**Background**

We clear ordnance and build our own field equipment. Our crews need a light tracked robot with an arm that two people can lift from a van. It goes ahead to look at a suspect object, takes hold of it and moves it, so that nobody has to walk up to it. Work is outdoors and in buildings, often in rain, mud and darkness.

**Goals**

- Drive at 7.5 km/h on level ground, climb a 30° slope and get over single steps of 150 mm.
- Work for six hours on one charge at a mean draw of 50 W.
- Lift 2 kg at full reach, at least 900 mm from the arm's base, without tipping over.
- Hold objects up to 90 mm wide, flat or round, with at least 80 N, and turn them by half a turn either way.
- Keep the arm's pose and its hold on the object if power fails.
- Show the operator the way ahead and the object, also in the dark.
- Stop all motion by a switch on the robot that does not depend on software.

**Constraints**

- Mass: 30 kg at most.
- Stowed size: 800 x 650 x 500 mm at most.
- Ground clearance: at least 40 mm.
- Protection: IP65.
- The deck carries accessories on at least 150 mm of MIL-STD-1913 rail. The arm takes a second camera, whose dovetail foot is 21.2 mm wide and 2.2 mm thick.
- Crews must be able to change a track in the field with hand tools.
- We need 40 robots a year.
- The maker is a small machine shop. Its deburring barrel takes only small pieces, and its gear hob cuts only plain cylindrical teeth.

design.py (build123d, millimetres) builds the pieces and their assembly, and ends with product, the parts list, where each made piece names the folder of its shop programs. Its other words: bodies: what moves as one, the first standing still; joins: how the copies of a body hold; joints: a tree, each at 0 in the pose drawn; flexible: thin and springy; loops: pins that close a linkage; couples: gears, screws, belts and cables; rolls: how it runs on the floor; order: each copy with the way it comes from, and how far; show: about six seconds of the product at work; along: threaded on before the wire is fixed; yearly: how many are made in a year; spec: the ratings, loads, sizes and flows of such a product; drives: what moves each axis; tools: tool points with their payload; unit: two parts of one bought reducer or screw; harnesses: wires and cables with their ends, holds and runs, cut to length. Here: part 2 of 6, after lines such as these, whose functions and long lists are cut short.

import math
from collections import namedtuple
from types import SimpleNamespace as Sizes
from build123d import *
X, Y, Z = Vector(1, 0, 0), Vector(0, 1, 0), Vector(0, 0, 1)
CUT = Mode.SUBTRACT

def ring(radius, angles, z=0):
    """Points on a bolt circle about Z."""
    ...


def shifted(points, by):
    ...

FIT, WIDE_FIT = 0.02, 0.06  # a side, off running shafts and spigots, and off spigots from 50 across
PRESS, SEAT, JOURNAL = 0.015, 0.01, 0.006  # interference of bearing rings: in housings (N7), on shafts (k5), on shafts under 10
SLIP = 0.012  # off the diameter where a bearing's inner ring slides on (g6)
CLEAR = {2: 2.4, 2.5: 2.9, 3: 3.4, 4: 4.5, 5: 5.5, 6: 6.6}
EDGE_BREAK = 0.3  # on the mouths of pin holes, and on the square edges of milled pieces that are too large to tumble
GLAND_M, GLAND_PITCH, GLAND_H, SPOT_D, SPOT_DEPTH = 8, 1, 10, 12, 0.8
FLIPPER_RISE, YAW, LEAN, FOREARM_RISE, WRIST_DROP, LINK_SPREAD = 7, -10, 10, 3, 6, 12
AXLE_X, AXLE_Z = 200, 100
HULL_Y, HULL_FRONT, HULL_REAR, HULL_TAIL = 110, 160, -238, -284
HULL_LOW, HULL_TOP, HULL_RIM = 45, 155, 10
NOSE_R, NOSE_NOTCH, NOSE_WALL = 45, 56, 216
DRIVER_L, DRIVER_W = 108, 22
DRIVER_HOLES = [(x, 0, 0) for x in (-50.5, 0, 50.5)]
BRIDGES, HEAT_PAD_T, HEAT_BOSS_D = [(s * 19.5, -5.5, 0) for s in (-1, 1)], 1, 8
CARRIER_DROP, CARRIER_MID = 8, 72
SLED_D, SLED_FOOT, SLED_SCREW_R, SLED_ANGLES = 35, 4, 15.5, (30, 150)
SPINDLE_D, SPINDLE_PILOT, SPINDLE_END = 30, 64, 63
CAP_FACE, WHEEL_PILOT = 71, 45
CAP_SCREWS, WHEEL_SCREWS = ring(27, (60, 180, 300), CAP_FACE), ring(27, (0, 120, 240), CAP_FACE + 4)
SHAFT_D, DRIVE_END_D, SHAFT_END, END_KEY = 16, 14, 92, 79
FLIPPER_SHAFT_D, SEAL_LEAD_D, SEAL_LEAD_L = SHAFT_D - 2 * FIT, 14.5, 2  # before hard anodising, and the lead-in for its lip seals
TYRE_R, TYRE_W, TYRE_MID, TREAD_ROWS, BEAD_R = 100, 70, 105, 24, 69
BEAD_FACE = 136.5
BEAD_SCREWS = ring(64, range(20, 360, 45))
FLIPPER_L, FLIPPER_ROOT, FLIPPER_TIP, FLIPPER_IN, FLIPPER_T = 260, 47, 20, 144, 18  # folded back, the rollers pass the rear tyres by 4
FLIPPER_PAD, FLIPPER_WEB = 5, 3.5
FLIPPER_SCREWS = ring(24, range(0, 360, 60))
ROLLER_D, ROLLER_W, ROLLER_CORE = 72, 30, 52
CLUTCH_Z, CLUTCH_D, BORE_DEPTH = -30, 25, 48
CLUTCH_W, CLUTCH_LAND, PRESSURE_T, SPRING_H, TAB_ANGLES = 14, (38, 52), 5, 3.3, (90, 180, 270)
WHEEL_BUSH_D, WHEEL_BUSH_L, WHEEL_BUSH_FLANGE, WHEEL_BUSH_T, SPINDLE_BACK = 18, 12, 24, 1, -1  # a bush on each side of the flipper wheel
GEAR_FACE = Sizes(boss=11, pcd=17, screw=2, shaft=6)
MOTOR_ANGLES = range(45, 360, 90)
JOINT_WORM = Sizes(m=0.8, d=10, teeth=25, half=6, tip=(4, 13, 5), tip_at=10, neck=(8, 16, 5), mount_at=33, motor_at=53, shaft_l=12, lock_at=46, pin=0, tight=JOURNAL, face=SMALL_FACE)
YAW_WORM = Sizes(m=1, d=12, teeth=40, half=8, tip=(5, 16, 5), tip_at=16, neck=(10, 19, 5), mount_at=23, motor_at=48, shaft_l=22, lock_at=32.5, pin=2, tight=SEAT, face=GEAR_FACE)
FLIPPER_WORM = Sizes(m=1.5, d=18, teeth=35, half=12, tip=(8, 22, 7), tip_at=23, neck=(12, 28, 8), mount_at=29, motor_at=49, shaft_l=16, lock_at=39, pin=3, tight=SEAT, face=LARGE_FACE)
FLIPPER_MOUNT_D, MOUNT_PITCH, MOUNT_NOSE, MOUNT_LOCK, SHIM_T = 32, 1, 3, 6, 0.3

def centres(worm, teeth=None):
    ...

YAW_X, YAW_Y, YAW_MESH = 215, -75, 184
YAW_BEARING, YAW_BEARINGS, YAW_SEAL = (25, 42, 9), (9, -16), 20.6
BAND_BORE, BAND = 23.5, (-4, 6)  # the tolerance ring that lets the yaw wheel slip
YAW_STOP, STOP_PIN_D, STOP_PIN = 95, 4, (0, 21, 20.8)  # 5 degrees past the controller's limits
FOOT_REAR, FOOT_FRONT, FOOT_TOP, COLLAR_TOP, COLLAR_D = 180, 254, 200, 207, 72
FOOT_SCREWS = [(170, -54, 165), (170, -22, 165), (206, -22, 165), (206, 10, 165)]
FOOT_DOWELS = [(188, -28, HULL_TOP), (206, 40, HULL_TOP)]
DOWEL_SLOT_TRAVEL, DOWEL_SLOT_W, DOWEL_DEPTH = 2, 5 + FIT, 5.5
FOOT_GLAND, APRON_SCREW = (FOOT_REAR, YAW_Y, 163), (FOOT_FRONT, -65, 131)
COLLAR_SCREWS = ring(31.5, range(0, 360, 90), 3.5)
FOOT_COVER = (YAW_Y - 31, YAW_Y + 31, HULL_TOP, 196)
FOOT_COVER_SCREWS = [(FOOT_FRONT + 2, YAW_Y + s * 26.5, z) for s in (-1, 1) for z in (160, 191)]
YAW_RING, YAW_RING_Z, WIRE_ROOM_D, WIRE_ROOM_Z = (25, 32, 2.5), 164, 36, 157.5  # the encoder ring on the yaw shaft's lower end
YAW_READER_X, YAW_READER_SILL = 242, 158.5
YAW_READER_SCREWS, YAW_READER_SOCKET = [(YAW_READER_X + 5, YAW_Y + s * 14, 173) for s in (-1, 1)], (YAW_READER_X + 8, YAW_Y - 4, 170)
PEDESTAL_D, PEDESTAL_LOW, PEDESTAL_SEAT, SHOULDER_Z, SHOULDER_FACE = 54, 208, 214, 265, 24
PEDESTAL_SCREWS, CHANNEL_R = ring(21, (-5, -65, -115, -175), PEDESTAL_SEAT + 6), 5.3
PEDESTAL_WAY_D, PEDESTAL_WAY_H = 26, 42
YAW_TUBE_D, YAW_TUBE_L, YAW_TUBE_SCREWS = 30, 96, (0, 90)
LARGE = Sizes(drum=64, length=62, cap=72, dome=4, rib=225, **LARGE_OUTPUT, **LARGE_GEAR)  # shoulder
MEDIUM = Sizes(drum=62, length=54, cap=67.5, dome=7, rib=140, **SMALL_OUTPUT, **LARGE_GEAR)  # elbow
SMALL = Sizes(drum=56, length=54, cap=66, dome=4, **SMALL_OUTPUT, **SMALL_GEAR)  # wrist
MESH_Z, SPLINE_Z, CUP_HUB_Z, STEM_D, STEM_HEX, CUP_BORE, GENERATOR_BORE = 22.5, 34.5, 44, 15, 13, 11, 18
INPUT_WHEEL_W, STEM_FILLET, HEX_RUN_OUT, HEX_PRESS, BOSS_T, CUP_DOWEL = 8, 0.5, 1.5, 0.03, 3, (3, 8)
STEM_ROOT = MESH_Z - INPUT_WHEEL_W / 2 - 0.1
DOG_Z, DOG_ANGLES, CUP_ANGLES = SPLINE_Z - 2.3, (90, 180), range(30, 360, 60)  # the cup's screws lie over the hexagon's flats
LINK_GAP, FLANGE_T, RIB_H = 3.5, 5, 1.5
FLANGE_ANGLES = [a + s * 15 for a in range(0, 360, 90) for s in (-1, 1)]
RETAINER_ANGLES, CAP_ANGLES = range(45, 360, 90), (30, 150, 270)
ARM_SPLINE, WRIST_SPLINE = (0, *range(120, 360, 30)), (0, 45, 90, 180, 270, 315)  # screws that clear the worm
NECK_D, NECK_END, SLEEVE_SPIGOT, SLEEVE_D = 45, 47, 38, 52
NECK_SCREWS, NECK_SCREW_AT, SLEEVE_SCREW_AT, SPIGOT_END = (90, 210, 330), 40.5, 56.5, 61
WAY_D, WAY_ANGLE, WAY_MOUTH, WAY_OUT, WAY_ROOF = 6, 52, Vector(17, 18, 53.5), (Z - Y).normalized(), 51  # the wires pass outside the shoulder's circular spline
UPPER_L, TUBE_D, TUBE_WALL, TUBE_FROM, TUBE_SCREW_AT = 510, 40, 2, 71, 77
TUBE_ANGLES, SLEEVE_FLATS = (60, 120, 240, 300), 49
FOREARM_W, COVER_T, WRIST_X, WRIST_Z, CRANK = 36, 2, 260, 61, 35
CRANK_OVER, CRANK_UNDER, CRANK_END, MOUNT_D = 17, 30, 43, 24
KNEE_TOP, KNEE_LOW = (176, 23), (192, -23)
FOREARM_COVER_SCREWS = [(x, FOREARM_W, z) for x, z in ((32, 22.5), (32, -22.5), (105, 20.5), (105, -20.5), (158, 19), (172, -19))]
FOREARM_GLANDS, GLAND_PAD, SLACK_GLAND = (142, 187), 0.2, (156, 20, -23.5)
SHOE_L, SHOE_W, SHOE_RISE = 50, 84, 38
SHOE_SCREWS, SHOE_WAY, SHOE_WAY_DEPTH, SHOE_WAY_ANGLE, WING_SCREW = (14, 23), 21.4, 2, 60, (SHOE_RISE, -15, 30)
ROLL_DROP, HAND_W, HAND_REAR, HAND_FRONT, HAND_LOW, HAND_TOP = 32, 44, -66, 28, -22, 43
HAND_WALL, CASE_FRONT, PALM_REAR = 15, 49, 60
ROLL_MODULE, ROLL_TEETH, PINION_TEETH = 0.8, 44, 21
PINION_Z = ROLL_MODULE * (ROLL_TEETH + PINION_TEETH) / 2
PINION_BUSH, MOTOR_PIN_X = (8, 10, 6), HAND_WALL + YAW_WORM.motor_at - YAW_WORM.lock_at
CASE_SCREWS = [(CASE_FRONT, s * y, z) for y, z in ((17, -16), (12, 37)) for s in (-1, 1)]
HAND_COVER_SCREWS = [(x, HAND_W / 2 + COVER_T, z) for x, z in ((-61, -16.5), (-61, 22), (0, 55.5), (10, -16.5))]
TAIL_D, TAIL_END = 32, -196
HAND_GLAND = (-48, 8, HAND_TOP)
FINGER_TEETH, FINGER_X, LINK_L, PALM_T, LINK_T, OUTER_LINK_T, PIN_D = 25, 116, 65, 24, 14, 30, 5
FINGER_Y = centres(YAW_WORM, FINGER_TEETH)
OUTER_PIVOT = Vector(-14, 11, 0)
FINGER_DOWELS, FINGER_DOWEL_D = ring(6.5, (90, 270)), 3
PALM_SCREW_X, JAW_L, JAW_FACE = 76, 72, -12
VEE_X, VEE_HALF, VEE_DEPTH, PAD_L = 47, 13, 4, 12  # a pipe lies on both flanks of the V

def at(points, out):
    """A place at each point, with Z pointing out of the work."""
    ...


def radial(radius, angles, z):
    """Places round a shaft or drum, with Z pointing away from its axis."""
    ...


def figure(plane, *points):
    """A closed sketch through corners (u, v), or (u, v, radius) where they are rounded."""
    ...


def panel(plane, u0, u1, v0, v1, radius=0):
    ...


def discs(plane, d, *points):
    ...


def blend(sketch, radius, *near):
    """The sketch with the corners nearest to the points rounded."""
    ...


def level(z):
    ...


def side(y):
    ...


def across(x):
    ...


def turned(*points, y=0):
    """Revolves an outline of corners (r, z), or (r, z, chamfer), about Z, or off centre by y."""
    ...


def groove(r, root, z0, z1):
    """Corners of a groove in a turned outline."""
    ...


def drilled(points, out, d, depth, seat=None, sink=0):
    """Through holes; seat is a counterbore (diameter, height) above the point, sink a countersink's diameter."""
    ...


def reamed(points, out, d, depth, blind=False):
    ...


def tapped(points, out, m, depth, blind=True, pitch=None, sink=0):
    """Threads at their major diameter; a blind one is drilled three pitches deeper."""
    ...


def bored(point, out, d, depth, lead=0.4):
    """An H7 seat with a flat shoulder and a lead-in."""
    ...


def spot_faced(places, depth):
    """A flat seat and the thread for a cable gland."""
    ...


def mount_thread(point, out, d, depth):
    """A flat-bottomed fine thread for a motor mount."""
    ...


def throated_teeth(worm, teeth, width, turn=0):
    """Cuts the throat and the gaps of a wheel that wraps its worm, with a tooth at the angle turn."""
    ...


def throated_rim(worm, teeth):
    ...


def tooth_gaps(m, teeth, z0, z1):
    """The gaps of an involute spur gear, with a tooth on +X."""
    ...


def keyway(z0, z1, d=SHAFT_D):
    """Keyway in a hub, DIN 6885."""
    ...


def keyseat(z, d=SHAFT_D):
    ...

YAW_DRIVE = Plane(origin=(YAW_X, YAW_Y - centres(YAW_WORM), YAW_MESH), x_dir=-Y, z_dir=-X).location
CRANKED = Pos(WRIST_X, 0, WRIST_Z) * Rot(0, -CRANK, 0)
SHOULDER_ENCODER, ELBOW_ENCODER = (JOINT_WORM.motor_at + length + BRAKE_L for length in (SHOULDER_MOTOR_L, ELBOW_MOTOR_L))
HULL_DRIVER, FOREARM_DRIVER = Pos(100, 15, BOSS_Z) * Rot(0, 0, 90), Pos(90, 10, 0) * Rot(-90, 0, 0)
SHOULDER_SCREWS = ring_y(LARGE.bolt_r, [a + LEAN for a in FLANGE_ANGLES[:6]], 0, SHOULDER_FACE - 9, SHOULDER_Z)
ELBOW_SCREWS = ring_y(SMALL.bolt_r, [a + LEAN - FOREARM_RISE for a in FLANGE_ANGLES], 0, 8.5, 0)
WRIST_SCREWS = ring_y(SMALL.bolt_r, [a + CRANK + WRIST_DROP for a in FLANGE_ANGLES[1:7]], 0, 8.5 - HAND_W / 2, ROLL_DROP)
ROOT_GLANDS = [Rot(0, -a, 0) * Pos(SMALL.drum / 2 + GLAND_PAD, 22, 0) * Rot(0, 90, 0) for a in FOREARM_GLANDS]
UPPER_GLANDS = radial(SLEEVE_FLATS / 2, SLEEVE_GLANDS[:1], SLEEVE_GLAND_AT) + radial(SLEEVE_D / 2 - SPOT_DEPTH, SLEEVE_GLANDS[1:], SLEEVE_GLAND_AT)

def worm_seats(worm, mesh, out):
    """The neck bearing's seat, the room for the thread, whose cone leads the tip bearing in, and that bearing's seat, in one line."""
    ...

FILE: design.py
def make_rim():
    web, ledge, seat = CAP_FACE + 4, BEAD_FACE - 1.6, BEAD_R + 0.7  # the ring squeezes the outer bead by 16 %; the inner one is stretched on
    with BuildPart() as rim:
        turned((WHEEL_PILOT / 2, CAP_FACE, 0.5), (75, CAP_FACE, 0.5), (75, 73.5), (seat, 73.5), (seat, 77, 1), (60, 77), (60, 128), (74, 128, 3),
               (74, ledge), (BEAD_R, ledge), (BEAD_R, BEAD_FACE), (57.5, BEAD_FACE, 0.5), (57.5, web), (WHEEL_PILOT / 2, web))
        extrude(discs(level(CAP_FACE), 20, *ring(45, range(20, 380, 40))), 4, mode=CUT)
        drilled(WHEEL_SCREWS, Z, CLEAR[5], 4)
        tapped(shifted(BEAD_SCREWS, Z * BEAD_FACE), Z, 3, BEAD_FACE - 128, blind=False)
    return rim.part


def make_bead_ring():
    with BuildPart() as bead:
        with BuildSketch():
            Circle(74)
            Circle(57, mode=CUT)
        extrude(amount=3)
        drilled(shifted(BEAD_SCREWS, Z * 3), Z, CLEAR[3], 3)
    return bead.part


def tyre_section(inset=0, start=BEAD_R):
    """The carcass from bead to bead; with an inset, the room inside it."""
    bead, wall = BEAD_FACE - TYRE_MID + 0.15 - inset, TYRE_W / 2 - 0.5 - inset
    half = [(start, bead), (75.5 + inset / 4, bead), (81, wall), (95 - inset, wall, 11 - inset / 2)]
    return figure(Plane.XZ, *half, *[(p[0], -p[1], *p[2:]) for p in half[::-1]])


def tread_row(spans):
    """One row of blocks across the tread, on +X."""
    with BuildPart() as row:
        half = TYRE_W / 2
        extrude(figure(Plane.XZ, (86, -half), (TYRE_R - 0.15, -half, 11), (TYRE_R - 0.15, half, 11), (86, half)), 4.5, both=True)
        edges = [-half - 1, *(z for span in spans for z in span), half + 1]
        for z0, z1 in zip(edges[::2], edges[1::2]):
            extrude(panel(level(z0), 80, TYRE_R + 1, -8, 8), z1 - z0, mode=CUT)
    return row.part


def make_tyre(hollow=True):
    rows = [tread_row([(-35.5, -15), (-11, 11), (15, 35.5)]), tread_row([(-26, -3), (3, 26)])]
    with BuildPart() as tyre:
        revolve(tyre_section(), Axis.Z)
        for k, row in enumerate(rows):
            with PolarLocations(0, TREAD_ROWS, k * 180 / TREAD_ROWS):
                add(row)
        if hollow:
            revolve(tyre_section(1.9, BEAD_R - 1), Axis.Z, mode=CUT)
    return tyre.part


def make_tyre_insert():
    with BuildPart() as insert:
        turned((60.5, -25), (92, -25, 3), (93, 0), (92, 25, 3), (60.5, 25), (60, 0))
    return insert.part


# ======== Flippers


def make_flipper_shaft():
    half = HULL_Y + SHAFT_END
    end = [(FLIPPER_SHAFT_D / 2, half - SEAL_LEAD_L), (SEAL_LEAD_D / 2, half), (0, half)]
    with BuildPart() as shaft:
        turned(*[(r, -z) for r, z in end[::-1]], *end)
        for z in (-HULL_Y - END_KEY, HULL_Y + CLUTCH_Z, HULL_Y + END_KEY):
            keyseat(z)
        for s in (-1, 1):
            tapped([(0, 0, s * half)], Z * s, 5, 12)
    return shaft.part


def make_clutch_hub():
    r, land, face = CLUTCH_D / 2, CLUTCH_LAND[1] / 2, CLUTCH_Z - CLUTCH_W / 2
    low, top = WHEEL_BUSH_T + 0.1 - BORE_DEPTH, SPINDLE_BACK - WHEEL_BUSH_T - 0.1  # the bushes' flanges keep the wheel under its worm
    with BuildPart() as hub:  # M25 x 1.5 for the ring nut
        turned((SHAFT_D / 2 + 0.01, low, 0.5), (13, low, 0.5), (13, face - 6), (land, face - 4), (land, face, 0.3), (r, face), *groove(r, 11.5, -15.8, -13),
               (r, -5, 1), (11, -5), (11, top), (SHAFT_D / 2 + 0.01, top, 0.5))
        keyway(low, 0)
        for out in map(Vector, ring(1, TAB_ANGLES)):  # for the pressure ring's tabs
            extrude(panel(Plane(origin=out * (r - 2), x_dir=Z, z_dir=out), CLUTCH_Z + 3.5, 4, -3, 3, 3), 3, mode=CUT)
    return hub.part


def make_flipper_wheel():
    worm, half, land = FLIPPER_WORM, CLUTCH_W / 2, CLUTCH_LAND[0] / 2
    face = [(CLUTCH_D / 2 + 0.03, half - 1, 0.5), (land - 1, half - 1), (land, half), (throated_rim(worm, worm.teeth), half)]
    with BuildPart() as wheel:  # the sides of its rim are the clutch's faces
        turned(*[(p[0], -p[1], *p[2:]) for p in face], *face[::-1])
        throated_teeth(worm, worm.teeth, CLUTCH_W)
    return wheel.part


def make_pressure_ring():
    with BuildPart() as disc:  # its tabs keep a slipping wheel from turning spring and nut
        with BuildSketch():
            Circle(CLUTCH_LAND[1] / 2)
            Circle(CLUTCH_D / 2 + 0.15, mode=CUT)
            with Locations(*[Rot(0, 0, a) * Pos(CLUTCH_D / 2, 0) for a in TAB_ANGLES]):
                Rectangle(3.6, 5.7)
        extrude(amount=PRESSURE_T)
    return disc.part


def make_flipper_hub():
    start = SPINDLE_END + 0.3
    with BuildPart() as hub:
        turned((SHAFT_D / 2 + 0.01, start, 0.5), (14, start, 0.5), (14, FLIPPER_IN - 8), (30, FLIPPER_IN - 8, 0.5), (30, FLIPPER_IN, 0.5), (15 - FIT, FLIPPER_IN),
               (15 - FIT, FLIPPER_IN + 5, 0.5), (10, FLIPPER_IN + 5, 0.5), (10, SHAFT_END), (SHAFT_D / 2 + 0.01, SHAFT_END))
        keyway(start, FLIPPER_IN + 5)
        tapped(shifted(FLIPPER_SCREWS, Z * FLIPPER_IN), Z, 5, 8, blind=False)
    return hub.part


def make_flipper():
    root, tip, web = FLIPPER_ROOT, FLIPPER_TIP, FLIPPER_PAD
    with BuildPart() as flipper:
        extrude(figure(level(0), (-10, -root, 8), (FLIPPER_L + tip, 2 - tip, tip - 1), (FLIPPER_L + tip, tip - 2, tip - 1), (-10, root, 8)), FLIPPER_T)
        fillet(flipper.edges().group_by(Axis.Z)[-1], 6)
        # the web lies sunk between two ribs with sloping flanks
        hollow = [figure(level(z), (-30, inset - root - 2), (FLIPPER_L - 6 - inset, inset - tip - 2, 5.5), (FLIPPER_L - 6 - inset, tip + 2 - inset, 5.5), (-30, root + 2 - inset))
                  for z, inset in ((web, 14), (FLIPPER_T + 1, 8))]
        loft(hollow, ruled=True, mode=CUT)
        extrude(blend(discs(level(0), 62) + panel(level(0), -10, 40, -37, 37), 5.5, (-10, -29, 0), (-10, 29, 0)), web, Z)
        extrude(figure(level(FLIPPER_WEB), (34, -28.7, 10), (FLIPPER_L - 19.9, -8.1, 5.5), (FLIPPER_L - 19.9, 8.1, 5.5), (34, 28.7, 10)), web, Z, mode=CUT)
        bored((0, 0, 0), -Z, 30, web)
        drilled(shifted(FLIPPER_SCREWS, Z * web), Z, CLEAR[5], web)
        bored((FLIPPER_L, 0, 0), -Z, 12, 10)
        drilled([(FLIPPER_L, 0, FLIPPER_T)], Z, CLEAR[6], 8)
    return flipper.part


def make_roller_axle():
    head = -ROLLER_W - 0.3
    with BuildPart() as axle:
        turned((2.5, head - 2.5, 1), (9, head - 2.5, 0.8), (9, head), (6 - FIT, head), (6 - FIT, 10, 0.5), (2.5, 10))
        tapped([(0, 0, 10)], Z, 6, 12, blind=False)
    return axle.part


def make_roller_core():
    r, z0, z1 = ROLLER_CORE / 2, -ROLLER_W - 2, -2
    with BuildPart() as core:
        turned((6.03, z0 + 2, 0.5), (20, z0 + 2), (23, z0), (r, z0, 0.5), *groove(r, r - 1, z0 + 10, z1 - 10), (r, z1, 0.5), (11, z1), (11, -0.1), (6.03, -0.1, 0.5))
    return core.part


def make_roller_tyre():
    r, half = ROLLER_CORE / 2 - 0.7, ROLLER_W / 2  # stretched onto its core
    with BuildPart() as tyre:
        revolve(figure(Plane.XZ, (r, -half), (ROLLER_D / 2, -half, 9), (ROLLER_D / 2, half, 9), (r, half), (r, 5), (r - 1, 4), (r - 1, -4), (r, -5)), Axis.Z)
    return tyre.part


# ======== Worm drives


def make_worm(worm):
    lead, slope = math.pi * worm.m, math.tan(math.radians(20))
    tip, root = worm.d / 2 + worm.m, worm.d / 2 - 1.25 * worm.m
    waist, collar, nose = root - 0.2, worm.neck[0] / 2 + 1.2, worm.tip[0] / 2 + 0.7
    neck_at, end, socket = worm.mount_at - worm.neck[2], worm.motor_at - 2.5, worm.motor_at - worm.shaft_l - 0.5
    pivot, journal = (worm.tip[0] - SLIP) / 2, (worm.neck[0] + worm.tight) / 2  # the tip slides into its bearing
    with BuildPart() as screw:
        turned((0, -worm.tip_at - worm.tip[2]), (pivot, -worm.tip_at - worm.tip[2], 0.4), (pivot, -worm.tip_at), (nose, -worm.tip_at),
               (waist, waist - nose - worm.tip_at), (waist, -worm.half - 1), (tip, -worm.half), (tip, worm.half), (waist, worm.half), (waist, neck_at - 3),
               (collar, neck_at - 3), (collar, neck_at), (journal, neck_at), (journal, end, 0.4), (0, end))
        wide, narrow = (lead / 4 + (r - worm.d / 2) * slope for r in (tip + 0.2, root))
        gap = figure(Plane.XZ, (root, -narrow), (tip + 0.2, -wide), (tip + 0.2, wide), (root, narrow))
        turn = Solid.sweep(gap.face(), Wire([Edge.make_helix(lead, lead, worm.d / 2)]), is_frenet=True)
        for k in range(-4, 4):
            add(turn.moved(Pos(0, 0, (k - 0.5) * lead)), mode=CUT)
        reamed([(0, 0, end)], Z, worm.face.shaft, end - socket, blind=True)
        if worm.pin:
            drilled([(journal, 0, worm.lock_at)], X, worm.pin, 2 * journal)
        else:
            tapped([(worm.neck[0] / 2, 0, worm.lock_at)], X, 3, worm.neck[0] / 2 - 1, blind=False)
    return screw.part


def motor_seat(worm, d):
    """Holes for a motor's face screws, and the way to the worm's set screw, or to both ends of its pin."""
    face = worm.face
    drilled(ring(face.pcd / 2, MOTOR_ANGLES, worm.motor_at - 13), -Z, CLEAR[face.screw], 13, seat=(2 * face.screw + 0.2, worm.motor_at - 13 - worm.mount_at))
    drilled([(d / 2, 0, worm.lock_at)], X, 3.4, d if worm.pin else d / 2 - face.boss / 2 + 1)


def mount_bore(worm):
    """The inner corners of a motor mount: the pilot for the motor, and a relief for the bearing's inner ring."""
    pilot, relief = worm.face.boss / 2 + 0.05, worm.neck[1] / 2 - 2
    return (pilot, worm.motor_at), (pilot, worm.mount_at + relief - pilot), (relief, worm.mount_at)


def make_threaded_mount(worm, d, mouth):
    """Screws into its housing until the worm's angular contact bearings have no play, and takes their thrust on its thread."""
    r, root, start = d / 2, d / 2 - 0.75, worm.mount_at + MOUNT_NOSE
    with BuildPart() as mount:
        turned((root, worm.mount_at, 0.3), (root, start), (r, start + r - root), *groove(r, root, mouth, mouth + 2), (r, worm.motor_at, 0.5), *mount_bore(worm))
        motor_seat(worm, d)
        if worm is YAW_WORM:
            tapped(radial(r, YAW_TUBE_SCREWS, 42), None, 3, r - worm.face.boss / 2 + 0.5, blind=False)
    return mount.part


def make_flipper_motor_mount():
    return make_threaded_mount(FLIPPER_WORM, FLIPPER_MOUNT_D, AXLE_X - HULL_FRONT)


def make_yaw_motor_mount():
    return make_threaded_mount(YAW_WORM, MOUNT_D, YAW_X - FOOT_REAR)


def make_wrist_motor_mount():
    worm, r = JOINT_WORM, MOUNT_D / 2
    with BuildPart() as mount:
        turned((r - FIT, worm.mount_at, 0.5), (r - FIT, worm.motor_at, 0.5), *mount_bore(worm))
        motor_seat(worm, MOUNT_D)
        for z in (CRANK_END - 5, CRANK_END + 5):
            tapped(radial(r, (90, 270), z), None, 3, r - worm.face.boss / 2 + 0.5, blind=False)
    return mount.part


def make_arm_motor_mount():
    """Carries the shoulder's or the elbow's motor, and is the spigot between that joint and the tube's sleeve."""
    worm, r = JOINT_WORM, SLEEVE_SPIGOT / 2
    with BuildPart() as mount:
        turned((r - FIT, worm.mount_at, 0.5), (r - FIT, SPIGOT_END, 0.5), (13.5, SPIGOT_END, 0.5), (13.5, worm.motor_at), *mount_bore(worm))
        motor_seat(worm, SLEEVE_SPIGOT)
        tapped(radial(r, NECK_SCREWS, NECK_SCREW_AT), None, 4, 8)
        tapped(radial(r, NECK_SCREWS, SLEEVE_SCREW_AT), None, 4, 6, blind=False)
        tapped(ring(SLED_SCREW_R, SLED_ANGLES, SPIGOT_END), Z, 2, 7)
        extrude(panel(level(worm.mount_at), -3.4, 3.4, -r - 5, -12, 3.2), SPIGOT_END, mode=CUT)  # the wires are laid in from the side
    return mount.part


# ======== Arm foot and turret


def make_arm_foot():
    low, worm, axis = HULL_TOP, YAW_WORM, YAW_DRIVE.position
    with BuildPart() as foot:
        extrude(figure(level(low), (FOOT_REAR, -117, 4), (244, -117), (FOOT_FRONT, -107), (FOOT_FRONT, -38), (FOOT_REAR, -38)), FOOT_TOP - low)
        chamfer(foot.edges().group_by(Axis.Z)[-1], 1.5)
        case = figure(across(FOOT_REAR), (-117, low), (-90, low), (-90, FOOT_TOP), (-117, FOOT_TOP, 8))  # rounded over the worm
        extrude(panel(across(FOOT_REAR), -118, -100, YAW_MESH, FOOT_TOP + 1) - case, FOOT_FRONT - FOOT_REAR, X, mode=CUT)
        # bridge over the driving camera, and the apron on each side of it
        extrude(figure(across(196), (-40, low), (92, low), (92, low + 4), (22, 183, 12), (-40, 183)), FOOT_FRONT - 196)
        extrude(panel(level(low), 162, 210, -62, -14, 7), 10)
        extrude(figure(level(low), (190, -42), (200, -42), (200, -32), (196, -32), (196, -38, 3.2), (190, -38)), 183 - low)
        extrude(figure(across(FOOT_FRONT), (-92, low), (-76, 126, 3), (-58, 126, 3), (-58, 144), (-46, low)), AXLE_X + NOSE_R - FOOT_FRONT)
        extrude(figure(across(FOOT_FRONT), (36, low), (80, 133, 3), (92, 137, 3), (92, low)), -8)
        extrude(panel(level(183), 222, 246, -30, 10, 6), -2, mode=CUT)
        drilled([APRON_SCREW], X, CLEAR[4], FOOT_FRONT - AXLE_X - NOSE_R)
        extrude(panel(level(low), 214, 250, -44, 28, 6), 22, mode=CUT)
        extrude(panel(level(low), 184, 243, -109, -95, 6), 10, mode=CUT)
        # wheel chamber, lower bearing and wire room
        bored((YAW_X, YAW_Y, FOOT_TOP), Z, 46, 23)
        bored((YAW_X, YAW_Y, FOOT_TOP - 23), Z, YAW_BEARING[1] - PRESS, YAW_BEARING[2])
        extrude(discs(level(WIRE_ROOM_Z), WIRE_ROOM_D, (YAW_X, YAW_Y)), YAW_MESH - WIRE_ROOM_Z, mode=CUT)
        # the encoder's room behind the cover, and its window to the ring
        extrude(panel(across(FOOT_FRONT), YAW_Y - 21, YAW_Y + 21, YAW_READER_SILL, 183, 5.5), YAW_READER_X - FOOT_FRONT, mode=CUT)
        extrude(panel(across(FOOT_FRONT), YAW_Y - 11, YAW_Y + 11, YAW_READER_SILL, 167, 3.2), YAW_X + 13 - FOOT_FRONT, mode=CUT)
        tapped([(YAW_READER_X, y, z) for _, y, z in YAW_READER_SCREWS], X, 3, 5.5)
        tapped(shifted(FOOT_COVER_SCREWS, -X * COVER_T), X, 3, 6.5)
        mount_thread(axis - X * (YAW_X - FOOT_REAR), -X, MOUNT_D, YAW_X - FOOT_REAR - worm.mount_at)
        worm_seats(worm, axis, -X)
        tapped([(YAW_X - worm.mount_at - MOUNT_LOCK, -117, YAW_MESH)], -Y, 3, 5, blind=False)
        tapped([FOOT_GLAND], -X, GLAND_M, 19, blind=False, pitch=GLAND_PITCH)
        tapped([(YAW_X + x, YAW_Y + y, FOOT_TOP) for x, y, _ in COLLAR_SCREWS], Z, 3, 5)
        drilled(FOOT_SCREWS[:2], Z, CLEAR[6], 10)
        drilled(FOOT_SCREWS[2:], Z, CLEAR[6], 10, seat=(11, 18))
        # the first dowel places the foot; the second only clocks it, in a slot that points at the first
        placing, clocking = map(Vector, FOOT_DOWELS)
        reamed([placing], -Z, 5, DOWEL_DEPTH, blind=True)
        with BuildSketch(Plane(origin=clocking, x_dir=clocking - placing, z_dir=Z)):
            SlotCenterToCenter(DOWEL_SLOT_TRAVEL, DOWEL_SLOT_W)
        extrude(amount=DOWEL_DEPTH, mode=CUT)
        chamfer(foot.edges(Select.LAST).group_by(Axis.Z)[0], EDGE_BREAK)
    return foot.part


def make_foot_cover():
    with BuildPart() as cover:
        extrude(panel(level(0), *FOOT_COVER, 4), COVER_T)
        drilled([(y, z, COVER_T) for _, y, z in FOOT_COVER_SCREWS], Z, CLEAR[3], COVER_T)
    return cover.part


def make_yaw_collar():
    top, seat = COLLAR_TOP - FOOT_TOP, (YAW_BEARING[1] - PRESS) / 2
    with BuildPart() as collar:
        turned((seat, -7, 0.4), (23 - FIT, -7, 0.5), (23 - FIT, 0), (COLLAR_D / 2, 0), (COLLAR_D / 2, top, 1), (14.4, top, 0.5), (14.4, 2.5), (19, 2.5), (19, 2), (seat, 2))
        drilled(COLLAR_SCREWS, Z, CLEAR[3], 3.5, seat=(6, 3.5))
        with BuildSketch(level(top)):  # the stop pin's track
            SlotArc(Edge.make_three_point_arc(*ring(STOP_PIN[1], (91 - YAW_STOP, 90, 89 + YAW_STOP))), STOP_PIN_D + 0.7)
        extrude(amount=-2.5, mode=CUT)
    return collar.part


def make_yaw_shaft():
    r, top, low = (YAW_BEARING[0] + SEAT) / 2, YAW_BEARINGS[0] + YAW_BEARING[2], YAW_BEARINGS[1]
    with BuildPart() as shaft:  # z = 0 at the mesh
        turned((7, YAW_RING_Z - YAW_MESH, 1), (r, YAW_RING_Z - YAW_MESH, 0.3), *groove(r, 11.95, low - 1.3, low), *groove(r, BAND_BORE / 2, BAND[0] - 0.1, BAND[1] + 0.1), (r, top), (14.2, top),
               *groove(14.2, 13.2, YAW_SEAL - 1, YAW_SEAL + 1), (14.2, 23.5), (25 - WIDE_FIT, 23.5), (25 - WIDE_FIT, PEDESTAL_SEAT - YAW_MESH, 0.5), (7, PEDESTAL_SEAT - YAW_MESH, 1))
        tapped(shifted(PEDESTAL_SCREWS, -Z * (YAW_MESH + 6)), Z, 4, 6.5, blind=False)
        reamed([(*STOP_PIN[:2], PEDESTAL_SEAT - YAW_MESH)], Z, STOP_PIN_D - 0.02, 6.5)
    return shaft.part


def make_yaw_wheel():
    worm = YAW_WORM
    rim = throated_rim(worm, worm.teeth)
    with BuildPart() as wheel:
        turned((12.52, -7, 0.3), (14.3, -7), (16, -5), (rim, -5), (rim, 5), (17, 5), (17, 7), (14.3, 9), (12.52, 9, 0.8))
        throated_teeth(worm, worm.teeth, 10, -90 - YAW)
    return wheel.part


def make_pedestal():
    r, face, back = PEDESTAL_D / 2, SHOULDER_FACE, SHOULDER_FACE - 11
    with BuildPart() as pedestal:
        extrude(discs(level(PEDESTAL_LOW), PEDESTAL_D), 80)
        half = [(r + 1, PEDESTAL_LOW), (r + 1, 226), (19, 247), (19, 276), (9, 286)]
        extrude(figure(side(0), *half, *[(-x, z) for x, z in half[::-1]]), r + 1, both=True, mode=Mode.INTERSECT)
        extrude(figure(across(0), (-r - 1, 247), (back - 2, 287), (-r - 1, 287)), r + 1, both=True, mode=CUT)
        extrude(panel(level(228), -r, r, face, r + 1), 80, mode=CUT)
        cheek = discs(side(back), LARGE.drum, (0, SHOULDER_Z)) + panel(side(back), -24, 24, 226, SHOULDER_Z)
        extrude(blend(cheek, 8, (-24, back, 244), (24, back, 244)), face - back, Y)
        bored((0, face, SHOULDER_Z), Y, LARGE.flange, FLANGE_T)
        bored((0, 0, PEDESTAL_LOW), -Z, 50, PEDESTAL_SEAT - PEDESTAL_LOW)
        drilled(SHOULDER_SCREWS, -Y, CLEAR[4], 4, seat=(7.5, 14))
        drilled(shifted(PEDESTAL_SCREWS, -Z * 6), -Z, CLEAR[4], 6)
        for x, y, z in PEDESTAL_SCREWS:
            extrude(panel(Plane(origin=(x, y, z), x_dir=(x, y, 0), z_dir=Z), -CHANNEL_R, 14, -CHANNEL_R, CHANNEL_R, CHANNEL_R), 70, mode=CUT)
        # wire way from the yaw shaft to the shoulder's stem
        extrude(discs(level(PEDESTAL_SEAT), PEDESTAL_WAY_D), PEDESTAL_WAY_H, mode=CUT)
        extrude(panel(side(face), -6, 6, SHOULDER_Z - 14, SHOULDER_Z + 5, 5.5), face + 2, -Y, mode=CUT)
    return pedestal.part


def make_yaw_motor_tube():
    start = YAW_X - FOOT_REAR
    with BuildPart() as tube:
        turned((MOUNT_D / 2 + FIT, start, 0.4), (YAW_TUBE_D / 2, start, 0.4), *groove(YAW_TUBE_D / 2, 14, start + 16, start + 22), (YAW_TUBE_D / 2, start + YAW_TUBE_L, 2),
               (0, start + YAW_TUBE_L), (0, start + YAW_TUBE_L - 5), (MOUNT_D / 2 + FIT, start + YAW_TUBE_L - 5))
        tapped([(0, 0, start + YAW_TUBE_L)], Z, GLAND_M, 5, blind=False, pitch=GLAND_PITCH)
        drilled(radial(YAW_TUBE_D / 2, YAW_TUBE_SCREWS, 42), None, CLEAR[3], 4, sink=6.7)
    return tube.part


# ======== Shoulder, elbow and wrist joints


def drum_bores(size, hand, spline):
    """Seats for the output bearing, the worm stage and the circular spline."""
    bored((0, 0, 0), -Z, size.bearing[1], size.bearing[2])
    extrude(discs(level(0), size.bearing[1] - 4), 12.5, mode=CUT)
    extrude(discs(level(0), GENERATOR_BORE + 7), SPLINE_Z, mode=CUT)
    extrude(discs(level(SPLINE_Z), size.pd + 1), -1, mode=CUT)
    grease_room = discs(level(SPLINE_Z), size.pd) & panel(level(SPLINE_Z), *sorted((5 * hand, -40 * hand)), -40, 40)
    extrude(blend(grease_room, 5.5, (5 * hand, -20, SPLINE_Z), (5 * hand, 20, SPLINE_Z)), 23.5, -Z, mode=CUT)
    bored((0, 0, size.length), Z, size.od, size.length - SPLINE_Z)
    worm_seats(JOINT_WORM, Vector(hand * centres(JOINT_WORM), 0, MESH_Z), Y)
    tapped(ring(size.bolt_r, RETAINER_ANGLES), -Z, 2.5, 5.5)
    tapped(ring(size.od / 2 - 3, spline, SPLINE_Z), Z, 3, 4.5)
    drilled(radial(size.drum / 2, CAP_ANGLES, size.length - 3.3), None, CLEAR[2.5], 3.5)


def make_arm_housing(size):
    offset, block = centres(JOINT_WORM), WAY_ROOF if size is LARGE else NECK_D
    with BuildPart() as housing:
        extrude(discs(level(0), size.drum), size.length)
        rib = ring(size.drum / 2 - 1, (size.rib + 14, size.rib - 14)) + ring(size.drum / 2 + RIB_H, (size.rib - 3, size.rib + 3))
        extrude(figure(level(0), *[p[:2] for p in rib]), block)
        # the worm's case runs out of the drum into the neck
        edge = offset + NECK_D / 2
        extrude(figure(level(0), (0, -size.drum / 2 + 2), (size.drum / 2 - 4, -12), (edge, 14, 20), (edge, size.drum / 2 + 1), (-12, size.drum / 2 + 1, 4), (-24, 16)), block)
        extrude(discs(side(NECK_END), NECK_D - 0.6, (offset, MESH_Z)), NECK_END - 20, -Y)
        bored((offset, NECK_END, MESH_Z), Y, SLEEVE_SPIGOT, NECK_END - JOINT_WORM.mount_at)
        drum_bores(size, 1, ARM_SPLINE)
        neck = Plane(origin=(offset, 0, MESH_Z), x_dir=X, z_dir=Y).location
        drilled([neck * p for p in radial(NECK_D / 2 - 0.3, NECK_SCREWS, NECK_SCREW_AT)], None, CLEAR[4], 4, sink=9)
        if size is LARGE:  # one straight wire way from the cap to the neck
            drilled([WAY_MOUTH], WAY_OUT, WAY_D, 25)
    return housing.part


def make_shoulder_housing():
    return make_arm_housing(LARGE)


def make_elbow_housing():
    return make_arm_housing(MEDIUM)


def make_wrist_housing():
    offset, low = -centres(JOINT_WORM), MESH_Z - FOREARM_W / 2
    with BuildPart() as housing:
        extrude(discs(level(0), SMALL.drum), SMALL.length)
        extrude(figure(level(low), (-26, -8), (23, 15.5), (CRANK_OVER, 25, 9), (CRANK_OVER, CRANK_END), (-CRANK_UNDER, CRANK_END), (-CRANK_UNDER, 6, 20)), FOREARM_W)
        bored((offset, CRANK_END, MESH_Z), Y, MOUNT_D, CRANK_END - JOINT_WORM.mount_at)
        drum_bores(SMALL, -1, WRIST_SPLINE)
        for s in (-1, 1):
            drilled([(offset, CRANK_END - 5, MESH_Z + s * FOREARM_W / 2)], Z * s, CLEAR[3], 7, sink=6.7)
        tapped([p for z in SHOE_SCREWS for p in radial(SMALL.drum / 2, [-CRANK], z)], None, 4, 7.7)
    return housing.part


def cup_seat(size):
    """Where the flexspline's boss lies on its hub and on the end of the hexagon."""
    return SPLINE_Z + size.w + size.cup - BOSS_T

def make_output_shaft(size):
    """The hexagon yields at 90 N m in soft bar, and at 200 in the shoulder's shaft, which is hardened and tempered."""
    r, face, end = size.bearing[0] / 2, -LINK_GAP - FLANGE_T, cup_seat(size) + BOSS_T - 1
    rim, seat, stem, pilot = size.flange / 2 - WIDE_FIT, r + SEAT / 2, STEM_D / 2 - FIT, CUP_BORE / 2 - FIT
    flat = (STEM_HEX + HEX_PRESS) / 2
    with BuildPart() as shaft:
        turned((size.bolt_r - 3.5, face), (rim, face, 0.5), (rim, -LINK_GAP), (r + 3, -LINK_GAP), *groove(r + 3, r + 2.4, -2.3, -1), (r + 3, 0), (seat, 0),
               *groove(seat, size.clip / 2, 8, 9.3), (seat, 11.5, 0.5), (9, 11.5), (9, STEM_ROOT), (stem, STEM_ROOT), (stem, cup_seat(size), 0.5), (pilot, cup_seat(size)),
               (pilot, end, 0.5), (3, end, 1), (3, 6, 1), (r - 2.5, 6), (r - 2.5, face + 2.5, 0.5), (size.bolt_r - 4.5, face + 2.5))
        fillet(shaft.edges().filter_by(GeomType.CIRCLE).sort_by_distance((0, stem, STEM_ROOT))[0], STEM_FILLET)
        for angle in CUP_ANGLES:  # a hexagon, pressed into the cup hub; its flats run out in a radius
            extrude(figure(Plane.XZ.rotated((0, 0, angle)), (flat, CUP_HUB_Z, HEX_RUN_OUT), (STEM_D, CUP_HUB_Z), (STEM_D, end), (flat, end)), stem, both=True, mode=CUT)
        tapped(ring(size.bolt_r, FLANGE_ANGLES, face), -Z, size.bolt, FLANGE_T, blind=False)
        drilled(ring(size.bolt_r, RETAINER_ANGLES, face), -Z, 5.2, FLANGE_T)
    return shaft.part


def make_retainer(size):
    r, land = size.bearing[0] / 2, size.bearing[1] / 2 - 0.3
    with BuildPart() as retainer:  # its land stands proud, so that the screws clamp the bearing's split ring
        turned((r + 3.2, -3, 0.3), (size.flange / 2 + 1.5, -3, 0.3), (size.flange / 2 + 1.5, -0.1), (land, -0.1), (land, 0), (r + 5, 0), (r + 5, -0.4), (r + 3.2, -0.4))
        drilled(ring(size.bolt_r, RETAINER_ANGLES, -1.5), -Z, CLEAR[2.5], 1.5, seat=(5.2, 1.5))
    return retainer.part


def make_input_wheel():
    worm, half, end = JOINT_WORM, INPUT_WHEEL_W / 2, CUP_HUB_Z - 0.1 - MESH_Z
    rim, seat = throated_rim(worm, worm.teeth), GENERATOR_BORE / 2 - 0.01
    with BuildPart() as wheel:  # z = 0 at the mesh; it runs on the stem, and its hub carries the wave generator
        turned((STEM_D / 2, -half, 0.6), (rim, -half), (rim, half), (9.7, half), (9.7, 7.5), (seat, 7.5), (seat, end, 0.3), (STEM_D / 2, end, 0.3))
        throated_teeth(worm, worm.teeth, INPUT_WHEEL_W)
        drilled(radial(GENERATOR_BORE / 2, range(0, 360, 90), DOG_Z - MESH_Z), None, 3.1, 2)  # the generator's screws enter these without pinching the bore
    return wheel.part


def make_cup_hub(size):
    """In size 17, six dowels take the gear's momentary 112 N m at 200 MPa of shear, and the screws' clamp keeps them from fretting."""
    top, bore, relief = cup_seat(size), STEM_HEX / 2 - 0.1, STEM_D / 2 + 0.1
    with BuildPart() as hub:
        turned((bore, CUP_HUB_Z + HEX_RUN_OUT + 0.5), (relief, CUP_HUB_Z), (9.5, CUP_HUB_Z), (size.boss / 2, CUP_HUB_Z + 3.5), (size.boss / 2, top, 0.5), (bore, top))
        with BuildSketch(level(CUP_HUB_Z)):
            RegularPolygon(STEM_HEX / 2, 6, major_radius=False)
        extrude(amount=size.cup, mode=CUT)
        tapped(ring(size.boss_r, CUP_ANGLES, top), Z, size.cup_screw, size.cup_screw + 2.5)
        if size.dowels:
            reamed(shifted(size.dowels, Z * top), Z, CUP_DOWEL[0] - 0.02, CUP_DOWEL[1] - BOSS_T, blind=True)
    return hub.part


def make_joint_cap(size):
    r, spigot, start, room = size.drum / 2, size.od / 2 - FIT, size.length - 9, size.pd / 2 + 1
    with BuildPart() as cap:
        turned((room, start), (spigot, start, 0.4), *groove(spigot, size.od / 2 - 0.8, start + 1.2, start + 2.5), (spigot, size.length), (r, size.length, 0.6),
               (r, size.cap - size.dome), (r - size.dome / 4, size.cap - 0.4 * size.dome), (r - size.dome, size.cap), (0, size.cap), (0, size.cap - 2), (room, size.cap - 2))
        tapped(radial(size.od / 2, CAP_ANGLES, size.length - 3.3), None, 2.5, size.od / 2 - room + 0.5, blind=False)
        if size is LARGE:  # wire way
            extrude(panel(level(start).rotated((0, 0, WAY_ANGLE)), 15, 28.6, -3.2, 3.2, 3), size.cap - 2 - start, mode=CUT)
    return cap.part


def make_sleeve(upper):
    """Bonded and pinned to the tube; three screws take it off its joint."""
    r, socket = SLEEVE_D / 2, TUBE_D / 2 + 0.1
    with BuildPart() as sleeve:
        turned((SLEEVE_SPIGOT / 2, NECK_END, 0.5), (NECK_D / 2, NECK_END), (r, NECK_END + 4.5), (r, 82, 1.5), (22, 82), (22, 100, 1), (socket, 100, 0.5), (socket, TUBE_FROM), (SLEEVE_SPIGOT / 2, TUBE_FROM))
        with BuildSketch(level(NECK_END)):
            Circle(SLEEVE_D)
            RegularPolygon(SLEEVE_FLATS / 2, 6, major_radius=False, mode=CUT)
        extrude(amount=SLEEVE_D, mode=CUT)
        drilled(radial(SLEEVE_FLATS / 2, NECK_SCREWS, SLEEVE_SCREW_AT), None, CLEAR[4], 6, sink=9)
        tapped(radial(r, TUBE_ANGLES, TUBE_SCREW_AT), None, 3, 6.5, blind=False, sink=6.7)
        if upper:
            tapped(UPPER_GLANDS[:1], None, GLAND_M, 6.5, blind=False, pitch=GLAND_PITCH)
            spot_faced(UPPER_GLANDS[1:], 7)
    return sleeve.part


def make_upper_tube():
    with BuildPart() as tube:
        with BuildSketch(level(TUBE_FROM)):
            Circle(TUBE_D / 2)
            Circle(TUBE_D / 2 - TUBE_WALL, mode=CUT)
        extrude(amount=UPPER_L - 2 * TUBE_FROM)
        for z in (TUBE_SCREW_AT, UPPER_L - TUBE_SCREW_AT):
            drilled(radial(TUBE_D / 2, TUBE_ANGLES, z), None, 3.1, 2.5)
    return tube.part


# ======== Forearm


def crank_point(back, up):
    """(x, z) in the forearm, from the wrist axis back along the crank."""
    point = (CRANKED * Pos(-back, 0, up)).position
    return point.X, point.Z


def forearm_outline(y, inset=0, back=CRANK_END, corner=()):
    r = SMALL.drum / 2 - inset
    limb = figure(side(y), (0, -r), (KNEE_LOW[0] - inset / 3, KNEE_LOW[1] + inset, 14), (*crank_point(back, inset - CRANK_UNDER), *corner),
                  (*crank_point(back, CRANK_OVER - inset), *corner), (KNEE_TOP[0] + inset / 3, KNEE_TOP[1] - inset, 14), (0, r))
    return limb + discs(side(y), 2 * r)


def make_forearm():
    rim, half = FOREARM_W - COVER_T, 13
    along = Plane(CRANKED).x_dir
    with BuildPart() as forearm:
        extrude(forearm_outline(0), FOREARM_W, Y)
        extrude(forearm_outline(rim, -1, CRANK_END + 10), COVER_T, Y, mode=CUT)
        seats = ring((SMALL.drum / 2 + GLAND_PAD) / math.cos(math.radians(half)), [a + s * half for a in FOREARM_GLANDS for s in (-1, 1)])
        run_out = ring(SMALL.drum / 2 - 0.2, (FOREARM_GLANDS[1] + 2 * half, FOREARM_GLANDS[0] - 2 * half))
        extrude(figure(side(0), *[p[:2] for p in seats + run_out]), rim, Y)  # flats under the two glands
        # room for the driver board and the wrist motor
        posts = discs(side(8.5), 8, *[(x, z) for x, _, z in FOREARM_COVER_SCREWS])
        for x, _, z in FOREARM_COVER_SCREWS:
            s = math.copysign(1, z)
            posts += figure(side(8.5), (x - 16, z + 4 * s), (x - 2, z - 3.4 * s), (x + 2, z - 3.4 * s), (x + 16, z + 4 * s))
        extrude(forearm_outline(8.5, 3, CRANK_END + 13, (5.5,)) - posts, FOREARM_W, Y, mode=CUT)
        studs = [(FOREARM_DRIVER * Pos(p)).position for p in DRIVER_HOLES]
        extrude(panel(side(3), 29, 186, -14, 14, 5.5), FOREARM_W, Y, mode=CUT)
        extrude(figure(side(3), *[(*crank_point(back, up), 5.5) for back, up in ((56, -27), (102, -27), (102, 12), (56, 12))]), FOREARM_W, Y, mode=CUT)
        extrude(discs(side(3), 5, *[(p.X, p.Z) for p in studs]), 7, Y)
        tapped(studs, Y, 2, 5.5)
        bored((0, 0, 0), -Y, MEDIUM.flange, FLANGE_T)
        drilled(ELBOW_SCREWS, Y, CLEAR[3], 3.5)
        bored((CRANKED * Pos(-CRANK_END, FOREARM_W / 2, -centres(JOINT_WORM))).position, along, MOUNT_D, 20)
        x, z = crank_point(CRANK_END + 5, -centres(JOINT_WORM))
        drilled([(x, 0, z)], -Y, CLEAR[3], 7, sink=6.7)
        drilled([(x, FOREARM_W, z)], Y, CLEAR[3], 7, sink=6.7)
        tapped(shifted(FOREARM_COVER_SCREWS, -Y * COVER_T), Y, 2.5, 5)
        tapped(ROOT_GLANDS, None, GLAND_M, 4, blind=False, pitch=GLAND_PITCH)
        spot_faced(at([SLACK_GLAND], -Z), 5)
    return forearm.part


def make_forearm_cover():
    with BuildPart() as cover:
        extrude(forearm_outline(FOREARM_W, 0, CRANK_END + 10.3), COVER_T, -Y)
        drilled(FOREARM_COVER_SCREWS, Y, CLEAR[2.5], COVER_T)
    return cover.part


def make_accessory_shoe():
    """Saddle on the wrist drum that takes a second camera; X points up."""
    top = SHOE_RISE
    with BuildPart() as shoe:
        extrude(panel(across(top), -SHOE_L / 2, SHOE_L / 2, 0, SHOE_W, 5), -5)
        extrude(panel(level(6), 22, top - 5, -10, 10) - discs(level(6), SMALL.drum), 26)
        # dovetail way for a camera's foot plate, 21.2 x 2.2, which the wing screw's washer clamps to the floor
        floor, mouth = SHOE_WAY / 2, SHOE_WAY / 2 - SHOE_WAY_DEPTH / math.tan(math.radians(SHOE_WAY_ANGLE))
        extrude(figure(level(0), (top - SHOE_WAY_DEPTH, -floor), (top, -mouth), (top, mouth), (top - SHOE_WAY_DEPTH, floor)), SHOE_W, Z, mode=CUT)
        drilled([(top - 4.5, 0, z) for z in SHOE_SCREWS], X, CLEAR[4], 7, seat=(8, 2.5))
        drilled([(top - SHOE_WAY_DEPTH, 0, 75)], X, CLEAR[6], 3)
        tapped([WING_SCREW], X, 5, 5, blind=False)
    return shoe.part


# ======== Hand and gripper


def hand_outline(y):
    block = figure(side(y), (HAND_REAR, HAND_LOW), (HAND_FRONT, HAND_LOW), (HAND_FRONT, HAND_TOP), (HAND_REAR + 12, HAND_TOP), (HAND_REAR, HAND_TOP - 12))
    return blend(block + discs(side(y), SMALL.drum - 0.2, (0, ROLL_DROP)), 3.2, (-25, y, HAND_TOP), (25, y, HAND_TOP))


def make_wrist_body():
    half, rear = HAND_W / 2, HAND_REAR + 10
    with BuildPart() as body:
        extrude(hand_outline(half), HAND_W, -Y)
        # room for the roll and jaw motors
        room = figure(side(half), (rear, HAND_LOW + 3, 3.2), (-2, HAND_LOW + 3, 3.2), (6, -12.5), (HAND_WALL, -12.5, 3.2), (HAND_WALL, 54.5, 3.2), (6, 54.5, 3.2), (3, 51.5), (-3, 51.5), (-7, 56, 3.2), (-15, 53.5, 3.2), (-25, HAND_TOP - 4), (rear + 4, HAND_TOP - 4, 3.2), (rear, HAND_TOP - 9, 3.2))
        extrude(room, HAND_W - 8.5, -Y, mode=CUT)
        beside_flange = figure(side(half), (-55, -18, 5.5), (-3, -18, 5.5), (5, -11.5), (14, -11.5, 5.5), (14, 3, 5.5), (-13, 3), (-29, 19), (-29, 36, 5.5), (-48, 36, 5.5), (-55, 26, 5.5))
        extrude(beside_flange, HAND_W - 2.5, -Y, mode=CUT)
        bored((0, -half, ROLL_DROP), -Y, SMALL.flange, FLANGE_T)
        drilled(WRIST_SCREWS, Y, CLEAR[3], 3.5)
        bored((HAND_FRONT, 0, 0), X, 32 - PRESS, 7)
        extrude(discs(across(HAND_FRONT), 28), -7.5, mode=CUT)
        for z, face in ((0, HAND_FRONT - 7.5), (PINION_Z, HAND_FRONT)):
            drilled([(face, 0, z)], X, GEAR_FACE.boss + 0.1, face - HAND_WALL)
            drilled([(HAND_WALL + 3, u, z + v) for u, v, _ in ring(GEAR_FACE.pcd / 2, MOTOR_ANGLES)], X, CLEAR[2], 3, seat=(4.2, face - HAND_WALL - 3))
        extrude(panel(side(half), HAND_WALL - 1, HAND_FRONT, PINION_Z - 3.2, PINION_Z + 3.2), half - 3, -Y, mode=CUT)  # way in for the roll motor's shaft
        bored((HAND_REAR, 0, 0), -X, TAIL_D + 0.05, 8)
        extrude(discs(across(HAND_REAR), TAIL_D - 4), 14, mode=CUT)
        tapped([(HAND_REAR + 4.5, -half, 0)], -Y, 3, 7, blind=False, sink=6.7)
        tapped([(HAND_REAR + 4.5, 0, HAND_LOW)], -Z, 3, 6.5, blind=False, sink=6.7)
        tapped(shifted(CASE_SCREWS, X * (HAND_FRONT - CASE_FRONT)), X, 3, 7)
        tapped(shifted(HAND_COVER_SCREWS, -Y * COVER_T), Y, 2.5, 5)
        tapped([HAND_GLAND], Z, GLAND_M, 4, blind=False, pitch=GLAND_PITCH)
    return body.part


def make_wrist_cover():
    with BuildPart() as cover:
        extrude(hand_outline(HAND_W / 2), COVER_T, Y)
        extrude(panel(side(HAND_W / 2), 20, HAND_FRONT + 7, HAND_LOW + 4, 31, 2), COVER_T, Y)  # laps the roll case and seals the motor shaft's slot
        drilled(HAND_COVER_SCREWS, Y, CLEAR[2.5], COVER_T)
    return cover.part


def make_tail_tube():
    with BuildPart() as tube:
        with BuildSketch(level(TAIL_END)):
            Circle(TAIL_D / 2)
            Circle(TAIL_D / 2 - TUBE_WALL, mode=CUT)
        extrude(amount=HAND_REAR + 8 - TAIL_END)
        drilled(radial(TAIL_D / 2, (180, 270), HAND_REAR + 4.5), None, 3.1, 2.5)
        drilled(radial(TAIL_D / 2, (90, 270), TAIL_END + 4), None, CLEAR[2.5], 2.5)
    return tube.part


def make_tail_cap():
    r = TAIL_D / 2
    with BuildPart() as cap:
        turned((0, -5), (r, -5, 2.5), (r, 0), (r - TUBE_WALL - 0.1, 0), (r - TUBE_WALL - 0.1, 7, 0.5), (7, 7), (7, 0), (0, 0))
        tapped([(0, 0, -5)], -Z, GLAND_M, 5, blind=False, pitch=GLAND_PITCH)
        tapped(radial(r - TUBE_WALL, (90, 270), 4), None, 2.5, 7.5, blind=False)
    return cap.part


def make_board_carrier():
    with BuildPart() as carrier:
        extrude(discs(across(0), 27.8), CARRIER_MID + DRIVER_L / 2)
        extrude(panel(level(-CARRIER_DROP - 1.8), 4, 200, -20, 20), 40, mode=CUT)
        extrude(discs(across(0), 24.1), 9, mode=CUT)
        spots = [(CARRIER_MID + x, y, -CARRIER_DROP) for x, y, _ in DRIVER_HOLES]
        extrude(discs(level(-CARRIER_DROP), 5.2, *spots), -4)
        drilled(spots, Z, 1.7, 7)
        drilled([(5.5, 0, -11)], Z, 4, 4)
    return carrier.part


def make_driver_sled():
    """Screwed to the shoulder's motor mount; it carries the driver board and spreads the bridges' heat along the tube."""
    start, end, floor = SPIGOT_END - SHOULDER_ENCODER - 2, CARRIER_MID + DRIVER_L / 2, -CARRIER_DROP - 3.5
    with BuildPart() as sled:
        extrude(discs(across(start), SLED_D), end - start)
        for x0, x1, z in ((start - 1, end, -3), (start + SLED_FOOT, end, floor), (start + SLED_FOOT, 10, -13.6)):
            extrude(panel(level(z), x0, x1, -20, 20), 40, mode=CUT)
        extrude(discs(across(start), 26.6), SLED_FOOT, mode=CUT)
        posts = shifted(DRIVER_HOLES, Vector(CARRIER_MID, 0, -CARRIER_DROP))
        extrude(discs(level(floor), 5, *posts), -CARRIER_DROP - floor)
        extrude(discs(level(floor), HEAT_BOSS_D, *shifted(BRIDGES, X * CARRIER_MID)), -CARRIER_DROP - HEAT_PAD_T - floor)
        tapped(posts, Z, 2, 5.5)
        drilled([(start, u, -v) for u, v, _ in ring(SLED_SCREW_R, SLED_ANGLES)], -X, 2.2, SLED_FOOT)
    return sled.part


def make_roll_case():
    with BuildPart() as case:
        half = [(HAND_W / 2, HAND_LOW, 4), (HAND_W / 2, 31), (17, HAND_TOP, 4)]
        extrude(figure(across(HAND_FRONT), *half, *[(-p[0], *p[1:]) for p in half[::-1]]), CASE_FRONT - HAND_FRONT)
        extrude(discs(across(CASE_FRONT), 29) - discs(across(CASE_FRONT), 22), PALM_REAR - 0.5 - CASE_FRONT)
        # gear room and front bearing
        extrude(discs(across(HAND_FRONT), 38.4), 11, mode=CUT)
        extrude(discs(across(HAND_FRONT), 20, (0, PINION_Z)), 11, mode=CUT)
        bored((HAND_FRONT + 11, 0, 0), -X, 32 - PRESS, 7)
        bored((HAND_FRONT + 11, 0, PINION_Z), -X, PINION_BUSH[1] - 2 * PRESS, PINION_BUSH[2])
        extrude(discs(across(HAND_FRONT), 28), 18.5, mode=CUT)
        bored((HAND_FRONT + 18.5, 0, 0), -X, 20.4, 2.5, lead=0.3)
        drilled(CASE_SCREWS, X, CLEAR[3], CASE_FRONT - HAND_FRONT)
    return case.part


def make_roll_spindle():
    tip, end = ROLL_MODULE * (ROLL_TEETH / 2 + 1), FINGER_X - YAW_WORM.mount_at - SHIM_T
    seat = (20 + SEAT) / 2
    with BuildPart() as spindle:
        turned((6.5, 21, 0.3), (seat, 21, 0.4), (seat, HAND_FRONT), (11.8, HAND_FRONT), (11.8, 32), (tip, 32), (tip, 38.4), (11.8, 38.4), (11.8, 39), (seat, 39),
               *groove(seat, 9.4, 47.2, 48.5), (seat, 49.5), (10 - FIT, 50), (10 - FIT, end, 0.4), (6.5, end, 0.3))
        add(tooth_gaps(ROLL_MODULE, ROLL_TEETH, 31, 39), mode=CUT)
        tapped(radial(10, (0, 180), PALM_SCREW_X), None, 3, 4, blind=False)
        drilled(radial(10, (0, 180), FINGER_X - YAW_WORM.lock_at), None, 3, 4)  # way to the worm's pin
    return spindle.part


def make_roll_pinion():
    tip, stub = ROLL_MODULE * (PINION_TEETH / 2 + 1), PINION_BUSH[0] / 2 - FIT
    with BuildPart() as pinion:  # its stub runs in a bush in the roll case
        turned((3, 28.3, 0.3), (6.5, 28.3, 0.3), (6.5, 32.5), (tip, 32.5), (tip, 38.6), (stub, 38.6), (stub, 44.5, 0.4), (3, 44.5, 0.3))
        add(tooth_gaps(ROLL_MODULE, PINION_TEETH, 32, 39), mode=CUT)
        drilled([(0, -6.5, MOTOR_PIN_X)], -Y, YAW_WORM.pin, 13)
    return pinion.part


def make_jaw_rod():
    worm, r = YAW_WORM, GEAR_FACE.shaft / 2 - 0.01
    step, end = FINGER_X - worm.motor_at, FINGER_X - worm.motor_at + worm.shaft_l
    with BuildPart() as rod:
        turned((0, 22), (5, 22, 0.4), (5, step, 1), (r, step), (r, end, 0.4), (0, end))
        reamed([(0, 0, 22)], -Z, GEAR_FACE.shaft, 15.5, blind=True)
        drilled([(5, 0, MOTOR_PIN_X)], X, worm.pin, 10)
        drilled([(r, 0, FINGER_X - worm.lock_at)], X, worm.pin + 0.4, 2 * r)  # the play keeps the worm's thrust off the motor
    return rod.part


def make_palm():
    outer = Vector(FINGER_X, FINGER_Y, PALM_T / 2) + OUTER_PIVOT
    half = [(86, 18), (97, 35, 5), (109, 35, 8), (124, 24, 8), (140, 9.5, 2)]
    with BuildPart() as palm:
        extrude(figure(level(0), *[(p[0], -p[1], *p[2:]) for p in half], *half[::-1]), PALM_T / 2, both=True)
        extrude(discs(across(PALM_REAR), 29), 86 - PALM_REAR)
        for s in (-1, 1):  # slots for the links and their wheels
            extrude(panel(side(s * 9.2), 101, 150, -LINK_T / 2 - 0.2, LINK_T / 2 + 0.2, 3.2), 30, Y * s, mode=CUT)
            reamed([(FINGER_X, s * FINGER_Y, PALM_T / 2), (outer.X, s * outer.Y, outer.Z)], Z, PIN_D, PALM_T)
            drilled([(PALM_SCREW_X, s * 14.5, 0)], Y * s, CLEAR[3], 5.5, sink=6.7)
        extrude(panel(side(0), FINGER_X - 13.5, FINGER_X + 13.5, -4.5, 4.5, 3.2), 10, both=True, mode=CUT)
        bored((PALM_REAR, 0, 0), -X, 20, FINGER_X - YAW_WORM.mount_at - PALM_REAR)
        worm_seats(YAW_WORM, Vector(FINGER_X, 0, 0), -X)
    return palm.part


def make_finger_wheel():
    rim = throated_rim(YAW_WORM, FINGER_TEETH)
    with BuildPart() as wheel:
        turned((PIN_D / 2, -4, 0.3), (rim, -4), (rim, 4), (PIN_D / 2, 4, 0.3))
        throated_teeth(YAW_WORM, FINGER_TEETH, 8, -90 - LINK_SPREAD)
        reamed(shifted(FINGER_DOWELS, Z * 4), Z, FINGER_DOWEL_D, 8)
    return wheel.part


def make_inner_link():
    with BuildPart() as link:
        extrude(discs(level(0), 18) + figure(level(0), (3, -8.4), (16, -4, 20), (LINK_L, -4), (LINK_L, 4), (16, 4, 20), (3, 8.4)) + discs(level(0), 9, (LINK_L, 0)), LINK_T / 2, both=True)
        extrude(panel(side(0), -20, 18, -4.05, 4.05, 3.2), 10, both=True, mode=CUT)
        extrude(panel(side(0), 25, 55, -3.5, 3.5, 3.5), 10, both=True, mode=CUT)
        reamed([(0, 0, LINK_T / 2), (LINK_L, 0, LINK_T / 2)], Z, PIN_D, LINK_T)
        drilled(shifted(FINGER_DOWELS, Z * LINK_T / 2), Z, FINGER_DOWEL_D, LINK_T, sink=FINGER_DOWEL_D + 2 * EDGE_BREAK)
    return link.part


def make_outer_link():
    gap = PALM_T / 2 + 0.2
    with BuildPart() as link:
        extrude(panel(level(0), -4.5, LINK_L + 4.5, -4.5, 4.5, 4.5), OUTER_LINK_T / 2, both=True)
        for x0, x1 in ((-20, 30), (36, LINK_L + 20)):
            extrude(panel(side(0), x0, x1, -gap, gap, 3.2), 6, both=True, mode=CUT)
        reamed([(x, 0, OUTER_LINK_T / 2) for x in (0, LINK_L)], Z, PIN_D, OUTER_LINK_T)
    return link.part


def make_jaw():
    with BuildPart() as jaw:
        vee = (VEE_X - VEE_HALF, JAW_FACE), (VEE_X, JAW_FACE + VEE_DEPTH, 3.2), (VEE_X + VEE_HALF, JAW_FACE)
        outline = figure(level(0), (-23, 12, 4), (-3, -7, 6), (12, -7, 6), (20, JAW_FACE), *vee, (JAW_L, JAW_FACE), (JAW_L, JAW_FACE + 5, 2), (26, -3, 20), (-13, 19, 4))
        extrude(outline, PALM_T / 2, both=True)
        extrude(panel(side(0), -30, 8, -LINK_T / 2 - 0.2, LINK_T / 2 + 0.2, 3.2), 25, both=True, mode=CUT)
        reamed([(0, 0, PALM_T / 2), OUTER_PIVOT + Z * PALM_T / 2], Z, PIN_D, PALM_T)
    return jaw.part


def make_jaw_pad():
    with BuildPart() as pad:
        extrude(panel(level(0), -PAD_L / 2, PAD_L / 2, 0.5 - PALM_T / 2, PALM_T / 2 - 0.5, 1), 2)
    return pad.part


def make_pin(grip):
    r, half = PIN_D / 2 - FIT, grip / 2
    with BuildPart() as pin:  # groove for a DIN 6799 clip
        turned((0, -half - 2.5), (r, -half - 2.5, 0.4), *groove(r, 2, -half - 0.9, -half - 0.1), (r, half), (4, half), (4, half + 1.5, 0.5), (0, half + 1.5))
    return pin.part
